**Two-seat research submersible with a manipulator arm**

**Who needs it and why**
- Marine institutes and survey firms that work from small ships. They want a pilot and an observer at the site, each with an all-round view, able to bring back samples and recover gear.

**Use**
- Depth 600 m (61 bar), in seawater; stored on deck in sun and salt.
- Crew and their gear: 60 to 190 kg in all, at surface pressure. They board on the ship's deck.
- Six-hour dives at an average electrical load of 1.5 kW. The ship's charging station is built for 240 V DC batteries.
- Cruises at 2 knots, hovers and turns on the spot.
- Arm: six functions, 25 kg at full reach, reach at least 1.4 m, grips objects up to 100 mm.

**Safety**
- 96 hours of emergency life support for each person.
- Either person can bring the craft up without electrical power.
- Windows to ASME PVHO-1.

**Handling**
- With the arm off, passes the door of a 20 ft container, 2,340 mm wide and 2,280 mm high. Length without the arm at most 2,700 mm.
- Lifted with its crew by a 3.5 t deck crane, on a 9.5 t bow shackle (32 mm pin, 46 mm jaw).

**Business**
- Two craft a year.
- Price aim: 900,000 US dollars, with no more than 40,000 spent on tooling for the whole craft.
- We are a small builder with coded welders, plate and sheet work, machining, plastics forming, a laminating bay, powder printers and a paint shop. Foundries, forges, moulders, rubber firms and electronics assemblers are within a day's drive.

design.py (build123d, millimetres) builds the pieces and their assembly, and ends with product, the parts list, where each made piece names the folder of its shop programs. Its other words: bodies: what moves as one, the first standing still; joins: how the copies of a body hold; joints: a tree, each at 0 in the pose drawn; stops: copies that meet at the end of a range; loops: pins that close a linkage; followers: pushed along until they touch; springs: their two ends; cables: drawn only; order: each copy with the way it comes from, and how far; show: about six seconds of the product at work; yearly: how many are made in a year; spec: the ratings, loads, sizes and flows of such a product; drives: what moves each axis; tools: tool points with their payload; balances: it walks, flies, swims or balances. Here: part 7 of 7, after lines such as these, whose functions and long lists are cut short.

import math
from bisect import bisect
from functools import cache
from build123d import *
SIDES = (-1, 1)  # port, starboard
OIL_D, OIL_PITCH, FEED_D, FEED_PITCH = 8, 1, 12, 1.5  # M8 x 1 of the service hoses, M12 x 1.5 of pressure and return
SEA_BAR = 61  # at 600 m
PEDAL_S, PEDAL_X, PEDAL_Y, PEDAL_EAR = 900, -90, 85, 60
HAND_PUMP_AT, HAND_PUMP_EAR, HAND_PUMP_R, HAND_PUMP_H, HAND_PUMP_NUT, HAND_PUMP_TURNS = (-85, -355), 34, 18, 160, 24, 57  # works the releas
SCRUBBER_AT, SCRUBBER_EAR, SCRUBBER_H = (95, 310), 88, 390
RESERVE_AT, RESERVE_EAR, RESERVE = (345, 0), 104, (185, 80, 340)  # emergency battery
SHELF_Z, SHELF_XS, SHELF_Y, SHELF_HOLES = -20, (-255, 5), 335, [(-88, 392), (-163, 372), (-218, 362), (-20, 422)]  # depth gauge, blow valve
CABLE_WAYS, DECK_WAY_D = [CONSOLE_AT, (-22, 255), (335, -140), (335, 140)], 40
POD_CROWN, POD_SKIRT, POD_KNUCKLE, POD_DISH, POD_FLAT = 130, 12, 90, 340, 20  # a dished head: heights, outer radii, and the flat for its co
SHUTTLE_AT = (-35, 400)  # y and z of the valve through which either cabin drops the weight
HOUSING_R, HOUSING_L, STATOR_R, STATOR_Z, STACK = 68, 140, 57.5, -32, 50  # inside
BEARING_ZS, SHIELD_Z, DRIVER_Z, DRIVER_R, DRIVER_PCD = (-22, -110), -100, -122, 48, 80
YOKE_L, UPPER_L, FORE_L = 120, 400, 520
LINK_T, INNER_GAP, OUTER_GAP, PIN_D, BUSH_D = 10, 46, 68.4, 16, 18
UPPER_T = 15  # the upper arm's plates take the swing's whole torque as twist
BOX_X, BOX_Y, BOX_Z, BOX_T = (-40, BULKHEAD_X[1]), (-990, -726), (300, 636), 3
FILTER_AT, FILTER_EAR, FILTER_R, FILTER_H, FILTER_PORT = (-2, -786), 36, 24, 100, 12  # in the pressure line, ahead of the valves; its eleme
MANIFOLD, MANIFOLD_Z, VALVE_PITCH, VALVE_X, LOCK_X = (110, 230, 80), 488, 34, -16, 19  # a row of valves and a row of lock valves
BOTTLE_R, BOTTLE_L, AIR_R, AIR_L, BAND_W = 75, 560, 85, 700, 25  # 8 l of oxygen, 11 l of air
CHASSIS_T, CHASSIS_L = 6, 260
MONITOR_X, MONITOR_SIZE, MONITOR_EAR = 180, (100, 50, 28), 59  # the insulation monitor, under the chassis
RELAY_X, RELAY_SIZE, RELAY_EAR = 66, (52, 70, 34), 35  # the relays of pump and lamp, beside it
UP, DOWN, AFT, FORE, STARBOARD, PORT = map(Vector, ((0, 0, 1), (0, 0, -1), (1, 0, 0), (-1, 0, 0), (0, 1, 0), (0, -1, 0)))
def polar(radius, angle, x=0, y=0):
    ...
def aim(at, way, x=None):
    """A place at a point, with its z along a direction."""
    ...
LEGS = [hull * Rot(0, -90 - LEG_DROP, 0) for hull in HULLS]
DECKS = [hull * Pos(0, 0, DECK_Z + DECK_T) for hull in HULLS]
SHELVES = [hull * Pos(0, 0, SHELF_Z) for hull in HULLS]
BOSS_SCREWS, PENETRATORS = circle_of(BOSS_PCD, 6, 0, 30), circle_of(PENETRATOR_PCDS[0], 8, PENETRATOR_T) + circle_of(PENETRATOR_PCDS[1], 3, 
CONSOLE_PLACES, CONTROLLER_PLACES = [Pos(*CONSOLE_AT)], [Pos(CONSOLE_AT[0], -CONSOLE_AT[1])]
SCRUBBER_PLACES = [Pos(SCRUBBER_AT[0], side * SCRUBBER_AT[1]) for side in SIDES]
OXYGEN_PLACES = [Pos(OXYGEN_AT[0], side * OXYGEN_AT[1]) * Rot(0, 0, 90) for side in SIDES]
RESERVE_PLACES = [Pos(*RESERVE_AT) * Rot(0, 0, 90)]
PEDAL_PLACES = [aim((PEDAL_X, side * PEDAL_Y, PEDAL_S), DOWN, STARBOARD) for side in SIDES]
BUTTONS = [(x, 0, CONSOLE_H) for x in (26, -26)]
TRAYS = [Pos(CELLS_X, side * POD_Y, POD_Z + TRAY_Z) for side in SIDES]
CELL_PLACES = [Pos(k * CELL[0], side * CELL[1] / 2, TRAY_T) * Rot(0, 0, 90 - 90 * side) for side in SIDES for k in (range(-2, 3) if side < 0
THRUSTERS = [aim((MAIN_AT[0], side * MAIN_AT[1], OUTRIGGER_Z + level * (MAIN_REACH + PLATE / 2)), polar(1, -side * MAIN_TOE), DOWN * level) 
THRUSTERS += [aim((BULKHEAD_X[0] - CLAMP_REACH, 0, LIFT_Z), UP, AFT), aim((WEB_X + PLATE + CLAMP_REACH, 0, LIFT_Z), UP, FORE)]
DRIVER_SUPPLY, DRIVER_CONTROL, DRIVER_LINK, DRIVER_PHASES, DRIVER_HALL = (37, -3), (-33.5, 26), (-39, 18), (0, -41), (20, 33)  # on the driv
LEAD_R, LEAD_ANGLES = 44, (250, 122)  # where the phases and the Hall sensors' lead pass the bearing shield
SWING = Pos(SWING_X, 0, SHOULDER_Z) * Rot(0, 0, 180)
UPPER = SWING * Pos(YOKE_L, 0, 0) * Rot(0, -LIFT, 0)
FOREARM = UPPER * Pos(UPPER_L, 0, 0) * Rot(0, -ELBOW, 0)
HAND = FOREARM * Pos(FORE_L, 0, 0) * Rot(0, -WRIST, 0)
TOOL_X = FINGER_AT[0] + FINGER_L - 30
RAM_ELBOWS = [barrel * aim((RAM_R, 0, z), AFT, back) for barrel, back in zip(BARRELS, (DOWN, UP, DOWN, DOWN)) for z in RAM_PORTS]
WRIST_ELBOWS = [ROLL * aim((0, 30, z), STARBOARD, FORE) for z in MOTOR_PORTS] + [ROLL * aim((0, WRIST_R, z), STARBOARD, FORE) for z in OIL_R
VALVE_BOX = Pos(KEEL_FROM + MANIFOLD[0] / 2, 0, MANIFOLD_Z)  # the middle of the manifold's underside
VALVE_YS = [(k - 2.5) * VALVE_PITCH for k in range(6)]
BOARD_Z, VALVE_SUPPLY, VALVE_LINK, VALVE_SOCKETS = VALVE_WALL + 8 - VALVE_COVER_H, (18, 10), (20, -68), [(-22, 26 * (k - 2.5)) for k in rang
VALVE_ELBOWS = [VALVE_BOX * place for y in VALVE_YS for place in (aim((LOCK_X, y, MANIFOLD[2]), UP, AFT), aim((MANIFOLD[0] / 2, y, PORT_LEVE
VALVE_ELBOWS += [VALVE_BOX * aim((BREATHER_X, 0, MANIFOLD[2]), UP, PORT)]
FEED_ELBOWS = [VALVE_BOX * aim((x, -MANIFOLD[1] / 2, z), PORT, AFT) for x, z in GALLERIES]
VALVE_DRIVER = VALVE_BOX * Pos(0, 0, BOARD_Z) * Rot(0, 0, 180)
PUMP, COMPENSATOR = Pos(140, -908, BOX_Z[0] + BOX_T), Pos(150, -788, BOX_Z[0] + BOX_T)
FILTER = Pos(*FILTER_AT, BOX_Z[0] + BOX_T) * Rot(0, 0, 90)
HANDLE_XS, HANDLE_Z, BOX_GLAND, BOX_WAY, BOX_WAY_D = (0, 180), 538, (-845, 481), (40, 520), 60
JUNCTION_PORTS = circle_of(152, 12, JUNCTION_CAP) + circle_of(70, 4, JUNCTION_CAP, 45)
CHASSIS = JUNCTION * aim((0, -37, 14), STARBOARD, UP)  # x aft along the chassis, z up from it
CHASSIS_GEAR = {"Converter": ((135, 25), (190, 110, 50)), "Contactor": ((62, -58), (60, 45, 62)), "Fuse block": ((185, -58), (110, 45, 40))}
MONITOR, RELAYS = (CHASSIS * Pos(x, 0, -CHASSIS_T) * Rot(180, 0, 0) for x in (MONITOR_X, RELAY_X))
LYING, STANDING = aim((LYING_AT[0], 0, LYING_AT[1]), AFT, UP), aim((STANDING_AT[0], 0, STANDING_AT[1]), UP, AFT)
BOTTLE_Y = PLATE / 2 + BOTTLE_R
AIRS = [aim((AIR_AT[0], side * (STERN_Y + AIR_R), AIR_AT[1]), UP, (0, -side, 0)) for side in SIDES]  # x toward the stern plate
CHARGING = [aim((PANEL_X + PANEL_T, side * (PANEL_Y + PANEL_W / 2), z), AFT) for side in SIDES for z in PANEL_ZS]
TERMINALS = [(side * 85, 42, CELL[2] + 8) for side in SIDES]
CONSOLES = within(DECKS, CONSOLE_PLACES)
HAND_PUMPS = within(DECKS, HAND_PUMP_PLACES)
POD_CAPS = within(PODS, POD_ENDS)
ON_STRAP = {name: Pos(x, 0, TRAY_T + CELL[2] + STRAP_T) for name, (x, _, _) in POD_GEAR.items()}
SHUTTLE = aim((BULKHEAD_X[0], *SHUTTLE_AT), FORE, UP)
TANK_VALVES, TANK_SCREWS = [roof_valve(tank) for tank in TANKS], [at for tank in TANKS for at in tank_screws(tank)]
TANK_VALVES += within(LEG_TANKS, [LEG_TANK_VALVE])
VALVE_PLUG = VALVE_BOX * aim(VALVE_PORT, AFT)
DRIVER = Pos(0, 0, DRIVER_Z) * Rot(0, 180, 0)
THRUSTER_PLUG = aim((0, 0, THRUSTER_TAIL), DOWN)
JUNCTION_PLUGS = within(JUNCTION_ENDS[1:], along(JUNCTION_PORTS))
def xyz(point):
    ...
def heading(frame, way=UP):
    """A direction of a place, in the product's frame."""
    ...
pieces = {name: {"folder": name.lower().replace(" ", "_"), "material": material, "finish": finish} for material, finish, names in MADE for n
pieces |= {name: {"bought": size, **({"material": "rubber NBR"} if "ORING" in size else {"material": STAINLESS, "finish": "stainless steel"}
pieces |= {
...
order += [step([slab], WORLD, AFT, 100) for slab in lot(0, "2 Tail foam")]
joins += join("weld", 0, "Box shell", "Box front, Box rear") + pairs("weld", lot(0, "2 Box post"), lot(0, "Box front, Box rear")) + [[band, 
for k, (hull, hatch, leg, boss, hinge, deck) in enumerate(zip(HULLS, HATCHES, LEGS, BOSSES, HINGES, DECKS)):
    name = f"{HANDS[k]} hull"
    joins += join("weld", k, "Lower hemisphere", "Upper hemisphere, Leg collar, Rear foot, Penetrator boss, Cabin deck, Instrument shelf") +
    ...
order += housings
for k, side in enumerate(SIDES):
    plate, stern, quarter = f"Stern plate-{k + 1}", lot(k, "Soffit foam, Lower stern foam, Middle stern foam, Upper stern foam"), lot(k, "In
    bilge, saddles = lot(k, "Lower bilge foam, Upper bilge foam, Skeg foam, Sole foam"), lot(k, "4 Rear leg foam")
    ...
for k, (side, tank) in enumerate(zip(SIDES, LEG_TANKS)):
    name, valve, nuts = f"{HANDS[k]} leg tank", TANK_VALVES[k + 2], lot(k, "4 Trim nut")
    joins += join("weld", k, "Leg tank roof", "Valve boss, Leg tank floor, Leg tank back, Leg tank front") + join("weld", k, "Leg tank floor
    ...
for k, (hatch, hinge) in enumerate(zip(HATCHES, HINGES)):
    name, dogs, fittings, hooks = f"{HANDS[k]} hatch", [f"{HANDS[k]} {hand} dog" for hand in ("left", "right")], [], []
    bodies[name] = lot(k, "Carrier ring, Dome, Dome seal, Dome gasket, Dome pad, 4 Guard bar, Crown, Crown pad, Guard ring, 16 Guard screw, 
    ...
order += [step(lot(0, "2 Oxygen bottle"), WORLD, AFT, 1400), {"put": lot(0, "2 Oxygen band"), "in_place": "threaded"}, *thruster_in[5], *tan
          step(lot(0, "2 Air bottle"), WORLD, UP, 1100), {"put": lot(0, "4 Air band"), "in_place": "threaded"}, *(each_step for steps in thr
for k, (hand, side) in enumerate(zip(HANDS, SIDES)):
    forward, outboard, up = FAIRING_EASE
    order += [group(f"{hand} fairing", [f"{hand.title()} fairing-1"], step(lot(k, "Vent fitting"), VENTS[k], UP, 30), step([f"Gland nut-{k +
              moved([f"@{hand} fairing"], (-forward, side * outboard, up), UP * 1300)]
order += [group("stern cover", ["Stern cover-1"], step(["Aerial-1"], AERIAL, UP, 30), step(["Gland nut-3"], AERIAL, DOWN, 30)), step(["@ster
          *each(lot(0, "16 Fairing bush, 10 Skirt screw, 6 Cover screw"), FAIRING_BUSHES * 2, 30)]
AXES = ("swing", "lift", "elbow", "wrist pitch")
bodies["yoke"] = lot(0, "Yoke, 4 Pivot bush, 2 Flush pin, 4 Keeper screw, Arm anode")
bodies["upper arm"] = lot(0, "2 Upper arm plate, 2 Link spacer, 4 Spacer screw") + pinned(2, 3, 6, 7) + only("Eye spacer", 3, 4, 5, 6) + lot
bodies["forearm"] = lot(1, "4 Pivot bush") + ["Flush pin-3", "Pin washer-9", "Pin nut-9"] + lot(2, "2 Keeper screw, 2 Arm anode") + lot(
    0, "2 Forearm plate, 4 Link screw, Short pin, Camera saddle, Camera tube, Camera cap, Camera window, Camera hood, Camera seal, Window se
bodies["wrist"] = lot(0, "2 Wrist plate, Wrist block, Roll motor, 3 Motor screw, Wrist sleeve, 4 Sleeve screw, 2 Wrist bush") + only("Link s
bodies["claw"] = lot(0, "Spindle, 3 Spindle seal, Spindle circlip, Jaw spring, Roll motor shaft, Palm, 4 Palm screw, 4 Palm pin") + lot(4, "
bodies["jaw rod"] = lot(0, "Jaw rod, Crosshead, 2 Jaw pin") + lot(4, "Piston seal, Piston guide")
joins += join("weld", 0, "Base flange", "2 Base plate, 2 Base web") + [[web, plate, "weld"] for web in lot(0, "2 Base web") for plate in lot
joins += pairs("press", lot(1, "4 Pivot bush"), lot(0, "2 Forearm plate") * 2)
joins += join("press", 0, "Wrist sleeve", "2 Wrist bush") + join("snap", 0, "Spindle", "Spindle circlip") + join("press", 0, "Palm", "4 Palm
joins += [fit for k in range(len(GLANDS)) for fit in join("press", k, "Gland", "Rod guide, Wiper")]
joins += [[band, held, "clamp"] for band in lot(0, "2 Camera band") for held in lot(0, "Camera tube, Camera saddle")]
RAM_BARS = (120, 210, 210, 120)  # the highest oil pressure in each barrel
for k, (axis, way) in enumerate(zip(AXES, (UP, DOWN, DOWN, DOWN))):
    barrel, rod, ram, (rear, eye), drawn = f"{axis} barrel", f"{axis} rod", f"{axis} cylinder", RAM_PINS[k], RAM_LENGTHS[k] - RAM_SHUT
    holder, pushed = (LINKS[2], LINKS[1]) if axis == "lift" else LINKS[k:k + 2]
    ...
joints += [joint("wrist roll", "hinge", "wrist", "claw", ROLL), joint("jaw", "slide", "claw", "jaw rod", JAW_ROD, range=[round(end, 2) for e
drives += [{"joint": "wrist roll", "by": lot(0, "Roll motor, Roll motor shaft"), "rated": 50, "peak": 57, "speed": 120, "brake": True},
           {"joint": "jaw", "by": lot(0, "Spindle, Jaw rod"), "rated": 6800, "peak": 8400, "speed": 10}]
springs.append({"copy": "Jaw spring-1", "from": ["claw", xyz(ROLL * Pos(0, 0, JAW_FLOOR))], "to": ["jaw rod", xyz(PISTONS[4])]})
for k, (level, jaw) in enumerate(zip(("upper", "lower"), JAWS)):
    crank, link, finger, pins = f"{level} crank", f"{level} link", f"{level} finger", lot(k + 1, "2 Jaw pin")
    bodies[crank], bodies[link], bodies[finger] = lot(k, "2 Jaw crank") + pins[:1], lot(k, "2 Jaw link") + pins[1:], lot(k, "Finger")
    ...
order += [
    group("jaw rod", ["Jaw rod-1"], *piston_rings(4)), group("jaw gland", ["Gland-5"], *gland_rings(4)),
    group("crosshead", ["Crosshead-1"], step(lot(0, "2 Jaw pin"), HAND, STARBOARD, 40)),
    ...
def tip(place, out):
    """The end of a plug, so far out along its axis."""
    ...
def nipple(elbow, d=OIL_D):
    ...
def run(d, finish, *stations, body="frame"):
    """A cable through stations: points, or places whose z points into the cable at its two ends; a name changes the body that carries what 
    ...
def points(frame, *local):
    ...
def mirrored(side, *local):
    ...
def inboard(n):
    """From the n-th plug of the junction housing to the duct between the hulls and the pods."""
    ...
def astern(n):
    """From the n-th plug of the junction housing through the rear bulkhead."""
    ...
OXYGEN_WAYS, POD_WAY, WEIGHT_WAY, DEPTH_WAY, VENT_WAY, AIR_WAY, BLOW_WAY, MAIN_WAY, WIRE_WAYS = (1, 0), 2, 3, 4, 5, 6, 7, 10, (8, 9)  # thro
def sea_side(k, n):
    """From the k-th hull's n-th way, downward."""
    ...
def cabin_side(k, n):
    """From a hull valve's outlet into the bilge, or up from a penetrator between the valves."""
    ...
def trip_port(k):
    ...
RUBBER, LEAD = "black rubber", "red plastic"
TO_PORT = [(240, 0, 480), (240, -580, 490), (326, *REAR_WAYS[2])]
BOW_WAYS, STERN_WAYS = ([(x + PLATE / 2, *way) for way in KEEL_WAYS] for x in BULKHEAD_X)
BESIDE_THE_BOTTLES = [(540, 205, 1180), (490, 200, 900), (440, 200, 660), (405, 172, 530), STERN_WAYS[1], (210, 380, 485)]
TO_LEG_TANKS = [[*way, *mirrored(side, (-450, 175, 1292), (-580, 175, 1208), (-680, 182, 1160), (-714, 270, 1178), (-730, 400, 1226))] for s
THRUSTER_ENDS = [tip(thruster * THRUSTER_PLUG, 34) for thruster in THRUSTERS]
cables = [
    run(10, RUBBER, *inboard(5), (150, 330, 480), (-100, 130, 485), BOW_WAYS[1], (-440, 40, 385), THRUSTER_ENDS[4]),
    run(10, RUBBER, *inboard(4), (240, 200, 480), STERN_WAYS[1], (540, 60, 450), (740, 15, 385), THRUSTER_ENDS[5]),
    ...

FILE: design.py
for k, side in enumerate(SIDES):
    leave = [astern(n) for n in (6, 7, 8)] if k else [inboard(n) + TO_PORT for n in (12, 10, 11)]
    deck, tray, pod = DECKS[k], TRAYS[k], f"{HANDS[k]} pod"
    cables += [
        run(14, RUBBER, *leave[0], *mirrored(side, (385, 755, 505), (450, 762, 555), (560, 740, 565), (860, 660, 564), (1090, 545, 565), (1175, 465, 490)), pod, *mirrored(side, (1240, 360, 285)), tip(POD_CAPS[2 * k + 1], POD_CROWN + 34)),
        run(10, RUBBER, *leave[1], *mirrored(side, (385, 760, 530), (490, 790, 660)), THRUSTER_ENDS[2 * k]),
        run(10, RUBBER, *leave[2], *mirrored(side, (385, 760, 545), (450, 800, 760), (520, 800, 960)), THRUSTER_ENDS[2 * k + 1]),
        run(10, RUBBER, *inboard(k), *([] if k else [(200, 0, 478), (170, -400, 475)]), sea_side(k, MAIN_WAY)[1] + Vector(3, 25, -20), sea_side(k, MAIN_WAY)[0]),
        run(5, RUBBER, *sea_side(k, POD_WAY), *mirrored(side, (10, 380, 484), (-120, 190, 485)), BOW_WAYS[k], *mirrored(side, (-305, 190, 488), (-328, 390, 498)), trip_port(k)),
        run(5, RUBBER, *sea_side(k, WEIGHT_WAY), *mirrored(side, (0, 370, 480), (-120, 180, 480)), BOW_WAYS[k], *mirrored(side, (-310, 90, 465)), (-300, SHUTTLE_AT[0] + side * 45, 425), SHUTTLE * aim((0, side * 14, 20), STARBOARD * side)),
    ]
    down = mirrored(side, (425, 60, 640), (400, 90, 520)) + [STERN_WAYS[k], *mirrored(side, (210, 380, 485))]
    cables += [run(5, "green plastic", tip(LYING * Pos(0, -side * BOTTLE_Y), BOTTLE_L + 55), *down, *sea_side(k, OXYGEN_WAYS[0])[::-1]),
               run(5, "green plastic", tip(STANDING * Pos(0, side * BOTTLE_Y), BOTTLE_L + 55), *mirrored(side, (450, 70, 1445), (400, 55, 1330), (405, 45, 850)), *down, *sea_side(k, OXYGEN_WAYS[1])[::-1])]
    # Air, the coils' lead and the by-pass run on from the bow tank's valve to each leg tank's.
    cables += [run(5, RUBBER, TANK_VALVES[0] * aim((*polar(16, angle), 12), polar(1, angle)), *points(Pos(5 * n, 5 * n * side), *TO_LEG_TANKS[k]), TANK_VALVES[k + 2] * aim((*polar(16, side * (25 * n - 90)), 12), polar(1, side * (25 * n - 90))))
               for n, angle in zip((-1, 0, 1), ((200, 220, 240), (65, 45, 25))[k])]
    # Each side's charging valves fill its two oxygen bottles and its air bottle; air also goes to the cabin's blow valve and emergency regulator.
    oxygen, air = (valve * aim((0, 0, -20), DOWN) for valve in CHARGING[2 * k:2 * k + 2])
    filler = LYING * Pos(0, -side * BOTTLE_Y, BOTTLE_L + 35)
    cables += [run(5, "green plastic", oxygen, *mirrored(side, (760, 185, 520), (544, 140, 528), (465, 80, 550), (400, 81, 640)), filler * aim((-13, 0, 0), FORE)),
               run(5, "green plastic", filler * aim((13, 0, 0), AFT), *mirrored(side, (385, 70, 820), (395, 70, 1300), (440, 81, 1392)), STANDING * aim((-13, side * BOTTLE_Y, BOTTLE_L + 35), FORE)),
               run(5, RUBBER, air, *mirrored(side, (720, 200, 590), (642, 244, 600), (636, 266, 670), (638, 266, 760), (638, 266, 1040), (636, 266, 1130), (660, 312, 1215)), AIRS[k] * aim((0, -side * 13, AIR_L + 20), (0, -side, 0))),
               run(5, RUBBER, AIRS[k] * aim((0, -side * 13, AIR_L + 48), (0, -side, 0)), *mirrored(side, (590, 300, 1255), *BESIDE_THE_BOTTLES), *sea_side(k, AIR_WAY)[::-1])]
    # In the cabin
    controller, reserve, ways = deck * CONTROLLER_PLACES[0], deck * RESERVE_PLACES[0], [points(deck, (0.75 * x, 0.75 * y, -130), (x, y, -3)) for x, y in CABLE_WAYS]
    cables += [run(8, RUBBER, *cabin_side(k, MAIN_WAY), *points(deck, (10, 70, -135)), *ways[1], *points(deck, (-28, 258, 125), (-70, 272, 175)), controller * Pos(5, 0, 120)),
               run(6, RUBBER, controller * aim((65, -35, 35), AFT), *ways[1][::-1], *points(deck, (-140, 0, -185)), *ways[0], CONSOLES[k] * aim(Vector(BUTTONS[0]) + DOWN * 10, DOWN)),
               run(6, RUBBER, controller * aim((65, -45, 35), AFT), *ways[1][::-1], *points(deck, (-148, 0, -183)), *ways[0], CONSOLES[k] * aim(Vector(BUTTONS[1]) + DOWN * 10, DOWN)),
               run(5, RUBBER, *cabin_side(k, MAIN_WAY), *points(deck, (60, 40, -145)), *ways[3], *points(deck, (342, 125, 300), (345, 100, 368)), reserve * Pos(70, 0, RESERVE[2])),
               run(5, RUBBER, reserve * Pos(40, 0, RESERVE[2]), *points(deck, (320, 90, 385), (240, 200, 330), (150, 215, 200), (-20, 215, 150)), controller * Pos(30, -30, 120)),
               run(3, RUBBER, SHELVES[k] * Pos(SHELF_HOLES[0]) * aim((0, -6, -12), DOWN), *points(deck, (-100, 355, 165)), controller * Pos(0, 40, 120))]
    cables += [run(5, RUBBER, *cabin_side(k, n), *points(deck, (1.7 * PENETRATORS[n][0], 110 - PENETRATORS[n][1] / 2, -190)), *ways[1], *points(deck, (-22, 272, 90), (-45, 335, 140), (x + 30, y - 8, 148)), SHELVES[k] * aim((x + aside, y, -12), DOWN))
               for n, (x, y), aside in zip((DEPTH_WAY, VENT_WAY, AIR_WAY, BLOW_WAY), (SHELF_HOLES[h] for h in (0, 2, 1, 1)), (0, 0, -4, 4))]  # the sea to the depth gauge, the cabin's vent, and air to and from the blow valve
    cables.append(run(5, RUBBER, *cabin_side(k, AIR_WAY), *points(deck, (6, 136, -190)), *ways[1], *points(deck, (-16, 272, 90), (-14, 370, 140)), SHELVES[k] * aim((*SHELF_HOLES[3], -12), DOWN)))  # air to the emergency regulator
    cables += [run(5, RUBBER, *cabin_side(k, n), *points(deck, (0, 50, -140)), *ways[1], *points(deck, (-28, 258, 125), (-65, 262, 165)), controller * Pos(5, y, 120)) for n, y in zip(WIRE_WAYS[:2 - k], (-30, -18))]
    cables += [run(5, RUBBER, *cabin_side(k, n), *ways[0], *points(deck, (-112, -305, 22)), HAND_PUMPS[k] * aim((*polar(HAND_PUMP_R, angle), 14), polar(1, angle))) for n, angle in ((POD_WAY, 100), (WEIGHT_WAY, 125))]
    for n, sign in enumerate(SIDES):
        cables += [run(5, "green plastic", *cabin_side(k, OXYGEN_WAYS[n]), *ways[2 + n], *points(deck, (330, sign * 155, 50)), deck * OXYGEN_PLACES[n] * aim((-sign * 38, 0, 70), (-sign, 0, 0))),
                   run(5, RUBBER, controller * aim((-30, -55, 40), PORT), *points(deck, (-200, 150, -10)), *points(LEGS[k], (-200, sign * 60, 500), (-190, sign * PEDAL_Y, 850)), LEGS[k] * PEDAL_PLACES[n] * aim((0, -58, 10), PORT)),
                   run(4, RUBBER, controller * Pos(40, 10 * sign, 120), *points(deck, *([(-10, 300, 390)] if n else [(100, 215, 300), (268, 125, 315), (284, 0, 320), (268, -125, 325), (170, -260, 420)])), deck * SCRUBBER_PLACES[n] * Pos(0, 0, SCRUBBER_H))]
    # In the pod: ten blocks in series, the contactor and the connector
    poles = [[tray * place * Pos(terminal) for terminal in TERMINALS[::-1]] for place in CELL_PLACES]
    relay, socket = tray * ON_STRAP["Pod contactor"], POD_CAPS[2 * k + 1] * aim((0, 0, POD_CROWN - 12), DOWN)
    cables += [run(6, LEAD, pod, a[1], (a[1].position + b[0].position) / 2 + UP * 30, b[0]) for a, b in zip(poles, poles[1:])]
    cables += [run(6, LEAD, pod, pole, *points(tray, (-440, sign * 85, 255), (-340, sign * 60, 245), (340, sign * 40, 250)), relay * aim((-55, sign * 20, 40), FORE)) for pole, sign in ((poles[0][0], -1), (poles[-1][1], 1))]
    cables += [run(6 if y else 4, LEAD, pod, relay * aim((55, y, 40), AFT), *points(tray, (700, y / 2, 210)), socket) for y in (-20, 0, 20)]  # both poles, and the coil's pair
    cables.append(run(3, LEAD, pod, tray * ON_STRAP["Catalyst"] * aim((55, 0, 25), AFT), *points(tray, (300, 0, 280), (520, 0, 296), (710, 0, 228)), socket))
for thruster in THRUSTERS:
    cables += [run(d, LEAD, thruster * THRUSTER_PLUG * aim((0, 0, -12), DOWN), *points(thruster * DRIVER, (x / 2, y / 2, 38)), thruster * DRIVER * aim((x, y, 1.6), UP)) for d, (x, y) in ((5, DRIVER_SUPPLY), (3, DRIVER_CONTROL), (3, DRIVER_LINK))]
    to_stator = [[*points(thruster, (*polar(LEAD_R, angle), SHIELD_Z - 5)), thruster * aim((*polar(LEAD_R + 4, angle), STATOR_Z - STACK - 9), DOWN)] for angle in LEAD_ANGLES]
    cables += [run(4, LEAD, thruster * DRIVER * aim((*DRIVER_PHASES, 12), UP), *points(thruster * DRIVER, (9, -43, 21)), *points(thruster, *((*polar(LEAD_R + 1.5, LEAD_ANGLES[0]), DRIVER_Z - z) for z in (12, 1))), *to_stator[0]),
               run(3, LEAD, thruster * DRIVER * aim((*DRIVER_HALL, 0), DOWN), *to_stator[1])]

# In the junction housing. The pods' leads end on the drive contactor's line side, and the converter and the insulation monitor hang on that side too.
CONVERTER_TOP, CONTACTOR_TOP, FUSES_TOP = (CHASSIS * Pos(*at, size[2]) for at, size in CHASSIS_GEAR.values())
LINE_SIDE, LOAD_SIDE, DRIVE_COIL = (CONTACTOR_TOP * Pos(*at) for at in ((-18, 0), (18, 0), (0, 16)))
CONVERTER_IN, CONVERTER_OUT, DRIVE_FUSES, CONTROL_FUSES = CONVERTER_TOP * Pos(-80, 0), CONVERTER_TOP * Pos(70, 0), FUSES_TOP * Pos(-30, 8), FUSES_TOP * Pos(30, 8)
POD_PLUGS, CONTROL_PLUGS, LAMP_PLUG, PUMP_PLUG = (6, 12), (0, 1, 2, 3, 9, 14), 13, 15
cables += [run(5, LEAD, plug * aim((0, 0, -15), DOWN), *points(plug, (0, 0, -30), (0, 0, -46)), *points(CHASSIS, (272, 0.85 * y, 55 + 0.5 * up), (244, 0.4 * y - 18, 88), *([(80, -40, 96)] if n in POD_PLUGS else [])),
               LINE_SIDE if n in POD_PLUGS else CONTROL_FUSES if n in CONTROL_PLUGS else DRIVE_FUSES) for n, (plug, (y, up, _)) in enumerate(zip(JUNCTION_PLUGS, JUNCTION_PORTS)) if n not in (LAMP_PLUG, PUMP_PLUG)]
cables += [run(d, LEAD, a, (a.position + b.position) / 2 + UP * 32, b)
           for d, a, b in ((4, LINE_SIDE, CONVERTER_IN), (4, CONVERTER_OUT, CONTROL_FUSES), (3, CONTROL_FUSES, DRIVE_COIL), (5, LOAD_SIDE, DRIVE_FUSES))]
cables += [run(3, LEAD, MONITOR * aim((MONITOR_SIZE[0] / 2, y, 14), AFT), *points(CHASSIS, (CHASSIS_L + 12, -y, -8), (CHASSIS_L + 10, -y, 40), *way), end)
           for y, way, end in ((10, [(230, -20, 76), (80, -35, 88)], LINE_SIDE), (-10, [(240, -15, 72)], CONTROL_FUSES))]
# The relay module takes 240 V and 24 V with the RS-485 pair from the fuse block, and feeds the lamp, the pump's motor and its unloading valve.
for d, y, end in ((5, -28, DRIVE_FUSES), (3, -20, CONTROL_FUSES), (5, -12, LAMP_PLUG), (5, 28, PUMP_PLUG), (3, 18, PUMP_PLUG)):
    lane = y / 2 + math.copysign(26, y)
    last = [*points(JUNCTION_PLUGS[end], (0, 0, -46)), JUNCTION_PLUGS[end] * aim((0, 0, -15), DOWN)] if isinstance(end, int) else [*points(CHASSIS, (CHASSIS_L + 14, lane, 40), (240, lane, 70)), end]
    cables.append(run(d, LEAD, RELAYS * aim((RELAY_SIZE[0] / 2, -y, 18), AFT), *points(CHASSIS, (125, lane, -22), (CHASSIS_L - 10, lane, -20), (CHASSIS_L + 14, lane, -6)), *last))

# In the valve cover
cables += [run(1.6, LEAD, VALVE_DRIVER * aim((x, middle + 2.5 * pole, 1.6), UP), *points(VALVE_BOX, (15 + 2 * pole, (y - middle) / 2 - 2.5 * pole, -70), (11 + 3 * pole, y, 14 * pole - 48)), VALVE_BOX * aim((VALVE_X + 15, y, 16 * pole - 34), AFT))
           for (x, middle), y in zip(VALVE_SOCKETS[::-1], VALVE_YS) for pole in (-1, 0, 1)]  # one coil, their common plus, the other coil
cables += [run(d, LEAD, VALVE_PLUG * aim((0, 0, -15), DOWN), *points(VALVE_BOX, *way), VALVE_DRIVER * aim((*socket, 1.6), UP))
           for d, way, socket in ((4, [(8, -2, -62), (-10, -8, -69)], VALVE_SUPPLY), (3, [(8, 4, -62), (-4, 30, -69), (-15, 60, -69)], VALVE_LINK))]

# Oil: pressure through the filter, return and the valve cover's filling between the side box and the valves, and two hoses from each valve to its cylinder or motor
to_box = [(-600, -150, 505), BOW_WAYS[0], (-100, -250, 483), (30, -600, 505), (BOX_WAY[0], BOX_Y[1], BOX_WAY[1])]
cables += [run(10, RUBBER, nipple(FEED_ELBOWS[0], FEED_D), (-820, -135, 540), *to_box, (15, -768, 480), FILTER * Pos(FILTER_PORT, 0, FILTER_H)),
           run(10, RUBBER, FILTER * Pos(-FILTER_PORT, 0, FILTER_H), (0, -802, 490), (14, -853, 535), (29, -904, 490), PUMP * Pos(-110, 0, 122)),
           run(10, RUBBER, nipple(FEED_ELBOWS[1], FEED_D), *to_box, (90, -780, 560), COMPENSATOR * Pos(0, 0, 220)),
           run(5, RUBBER, nipple(VALVE_ELBOWS[-1]), (-902, -60, 600), (-912, -115, 645), (-908, -172, 630), (-890, -182, 570), (-820, -175, 520), *to_box, (70, -775, 500), COMPENSATOR * aim((-48, 0, 150), FORE)),
           run(10, RUBBER, COMPENSATOR * aim((-48, 0, 60), FORE), (45, -815, 375), PUMP * aim((-110, 42, 80), STARBOARD))]
for n, (valve, elbow) in enumerate(zip(VALVE_ELBOWS, RAM_ELBOWS + WRIST_ELBOWS)):
    out, up = -70 - 6 * (n % 2), 6 * (n // 2 - 3)
    y, end = VALVE_YS[n // 2], nipple(elbow)
    stations = [(-838 + 8 * (n % 2), y, 615), (-900, 0.5 * y, 680 + 6 * (n % 2)), (-1000, 0.4 * y, 680 + 6 * (n % 2)), (-1230, 35 + up, 665 + 6 * (n % 2)), "yoke", *points(SWING, (50, out, 60 + up)), "upper arm",
                *points(UPPER, *((x, out + LINK_T - UPPER_T, up) for x in (60, UPPER_L - 70))), "forearm", *points(FOREARM, (70, out, up), (FORE_L - 70, out, up)), "wrist", *points(HAND, (40, out, up + 8))]
    if n < 8:
        rear = points(end, (0, 0, 35))[0] + Vector(heading(elbow)) * 10
        stations = [stations[:2] + [(-985, -100, 680)], stations[:6] + ["upper arm", *points(UPPER, (20, out, -70))], stations[:8], stations[:11]][n // 2] + [f"{AXES[n // 2]} barrel", *([points(end, (0, 0, 75))[0] + Vector(heading(elbow)) * (45 if n > 5 else 20) + STARBOARD * 50] if n > 3 else []), rear]
    else:
        stations += [end.position + Vector(heading(HAND, offset)) for offset in ((-50, -56 - 5 * (n % 2), -6), (-3, -26, 7 * (n < 10)))]
    cables.append(run(5, RUBBER, nipple(valve), *stations, end))

# Rails. 240 V, 40 A: the two pods in series, each behind its fuse and contactor, feed the line side of the drive contactor. The converter hangs there, behind its own 3 A fuse.
#   The load side feeds the fuse block: 10 A to each thruster's driver board (three phases and Hall sensors), and through the relay module 10 A to the pump and 2 A to the lamp.
#   Both relays are open until the pilot switches arm or lamp on. The unloading valve returns the oil at 0.3 MPa, 15 W, unless a spool is moved; after 30 s idle the pump stops.
#   Converter, driver boards and the pump's controller part this rail from all others by 1500 V. Neither pole touches the frame; the insulation monitor warns both cabins of a first leak.
# 24 V, 15 A from the converter: the controllers, pedals and joysticks, the drive contactor's coil, the insulation monitor, the relay module and its unloading valve, the sonar, the driver boards' isolated supplies, and the valve board, which switches twelve coils of 0.6 A.
# 13.8 V, 10 A from the converter: the camera, the pods' hydrogen sensors, and each cabin's 12 V rail, whose battery floats on it through a diode and so stays full during a dive.
# 12 V, 48 Ah in each cabin: scrubbers, gas monitors, telephone, the tank valves' coils (from port), and the coils of the pods' contactors, in series with both stop buttons.
#   With the pods dead, one scrubber at a time, the monitors and the listening telephone take 5.5 W: 96 hours. Depth gauge, blow valve, oxygen, emergency regulator and the releases need no power.
# Switching on: with both stop buttons pulled out, the cabins' 12 V close the pods' contactors, the converter starts, and the pilot's controller closes the drive contactor.
# The controller sends each thruster its speed, and the valve board and the relay module their orders, on an RS-485 pair in their cables. The aerial serves starboard, where one penetrator is a spare.
# Every line for gas, sea or oil passes a stop valve on the penetrator plate, under the notch in the seat.
# The port cabin's blow valve fills the bow and leg tanks, and the starboard one the stern tank. The crew get in and out on deck: afloat, only the domes and the aerial stand out of the sea.
# Screws in tapped holes, rod eyes and glands are set with medium threadlocker.
# Dived, the craft displaces 3040 kg, which floats two people and their gear, 194 kg; trim weights make up for a lighter load, down to 24 kg. Its centre of buoyancy lies 80 mm or more above its centre of mass.
# Blown, the tanks lift 180 kg (56 l at the bow, 21 l on each leg, 77 l at the stern), and it floats within 2 degrees of level.
product = {
    "name": "Two-seat submersible with manipulator arm",
    "yearly": 2,
    "pieces": pieces,
    "bodies": bodies,
    "joins": joins,
    "joints": joints,
    "loops": loops,
    "stops": stops,
    "springs": springs,
    "followers": followers,
    "drives": drives,
    "tools": [{"on": "Palm-1", "at": xyz(HAND * Pos(TOOL_X, 0)), "payload_kg": 25}],
    "balances": True,
    "order": order,
    "show": [
        {"move": {"swing cylinder": -25, "lift cylinder": -60, "elbow cylinder": -25, "wrist pitch cylinder": -10, "jaw": 13, **{name: 180 for name in PROPELLERS}}, "seconds": 2},
        {"move": {"wrist roll": 90}, "seconds": 0.8},
        {"move": {"jaw": -4}, "seconds": 0.7},
        {"move": {"swing cylinder": 20, "lift cylinder": 0, "elbow cylinder": 20, "wrist pitch cylinder": 30, "wrist roll": 0, **{name: 360 for name in PROPELLERS}}, "seconds": 2},
        {"light": True, "seconds": 0.5},
    ],
    "cables": cables,
    "spec": {"grams": 2700000, "size": [None, 2000, 2000], "volts": 240, "ip": 68,
             "loads": [*({"in": shell, "bar": SEA_BAR} for shell in lot(0, "Upper hemisphere, Lower hemisphere, Leg cylinder, Pod tube")),  # the sea presses from outside
                       *({"in": barrel, "bar": bar} for barrel, bar in zip(lot(0, "4 Barrel"), RAM_BARS)), {"on": "Palm-1", "newtons": 250, "way": [0, 0, -1], "at": xyz(HAND * Pos(TOOL_X, 0))}]},
}
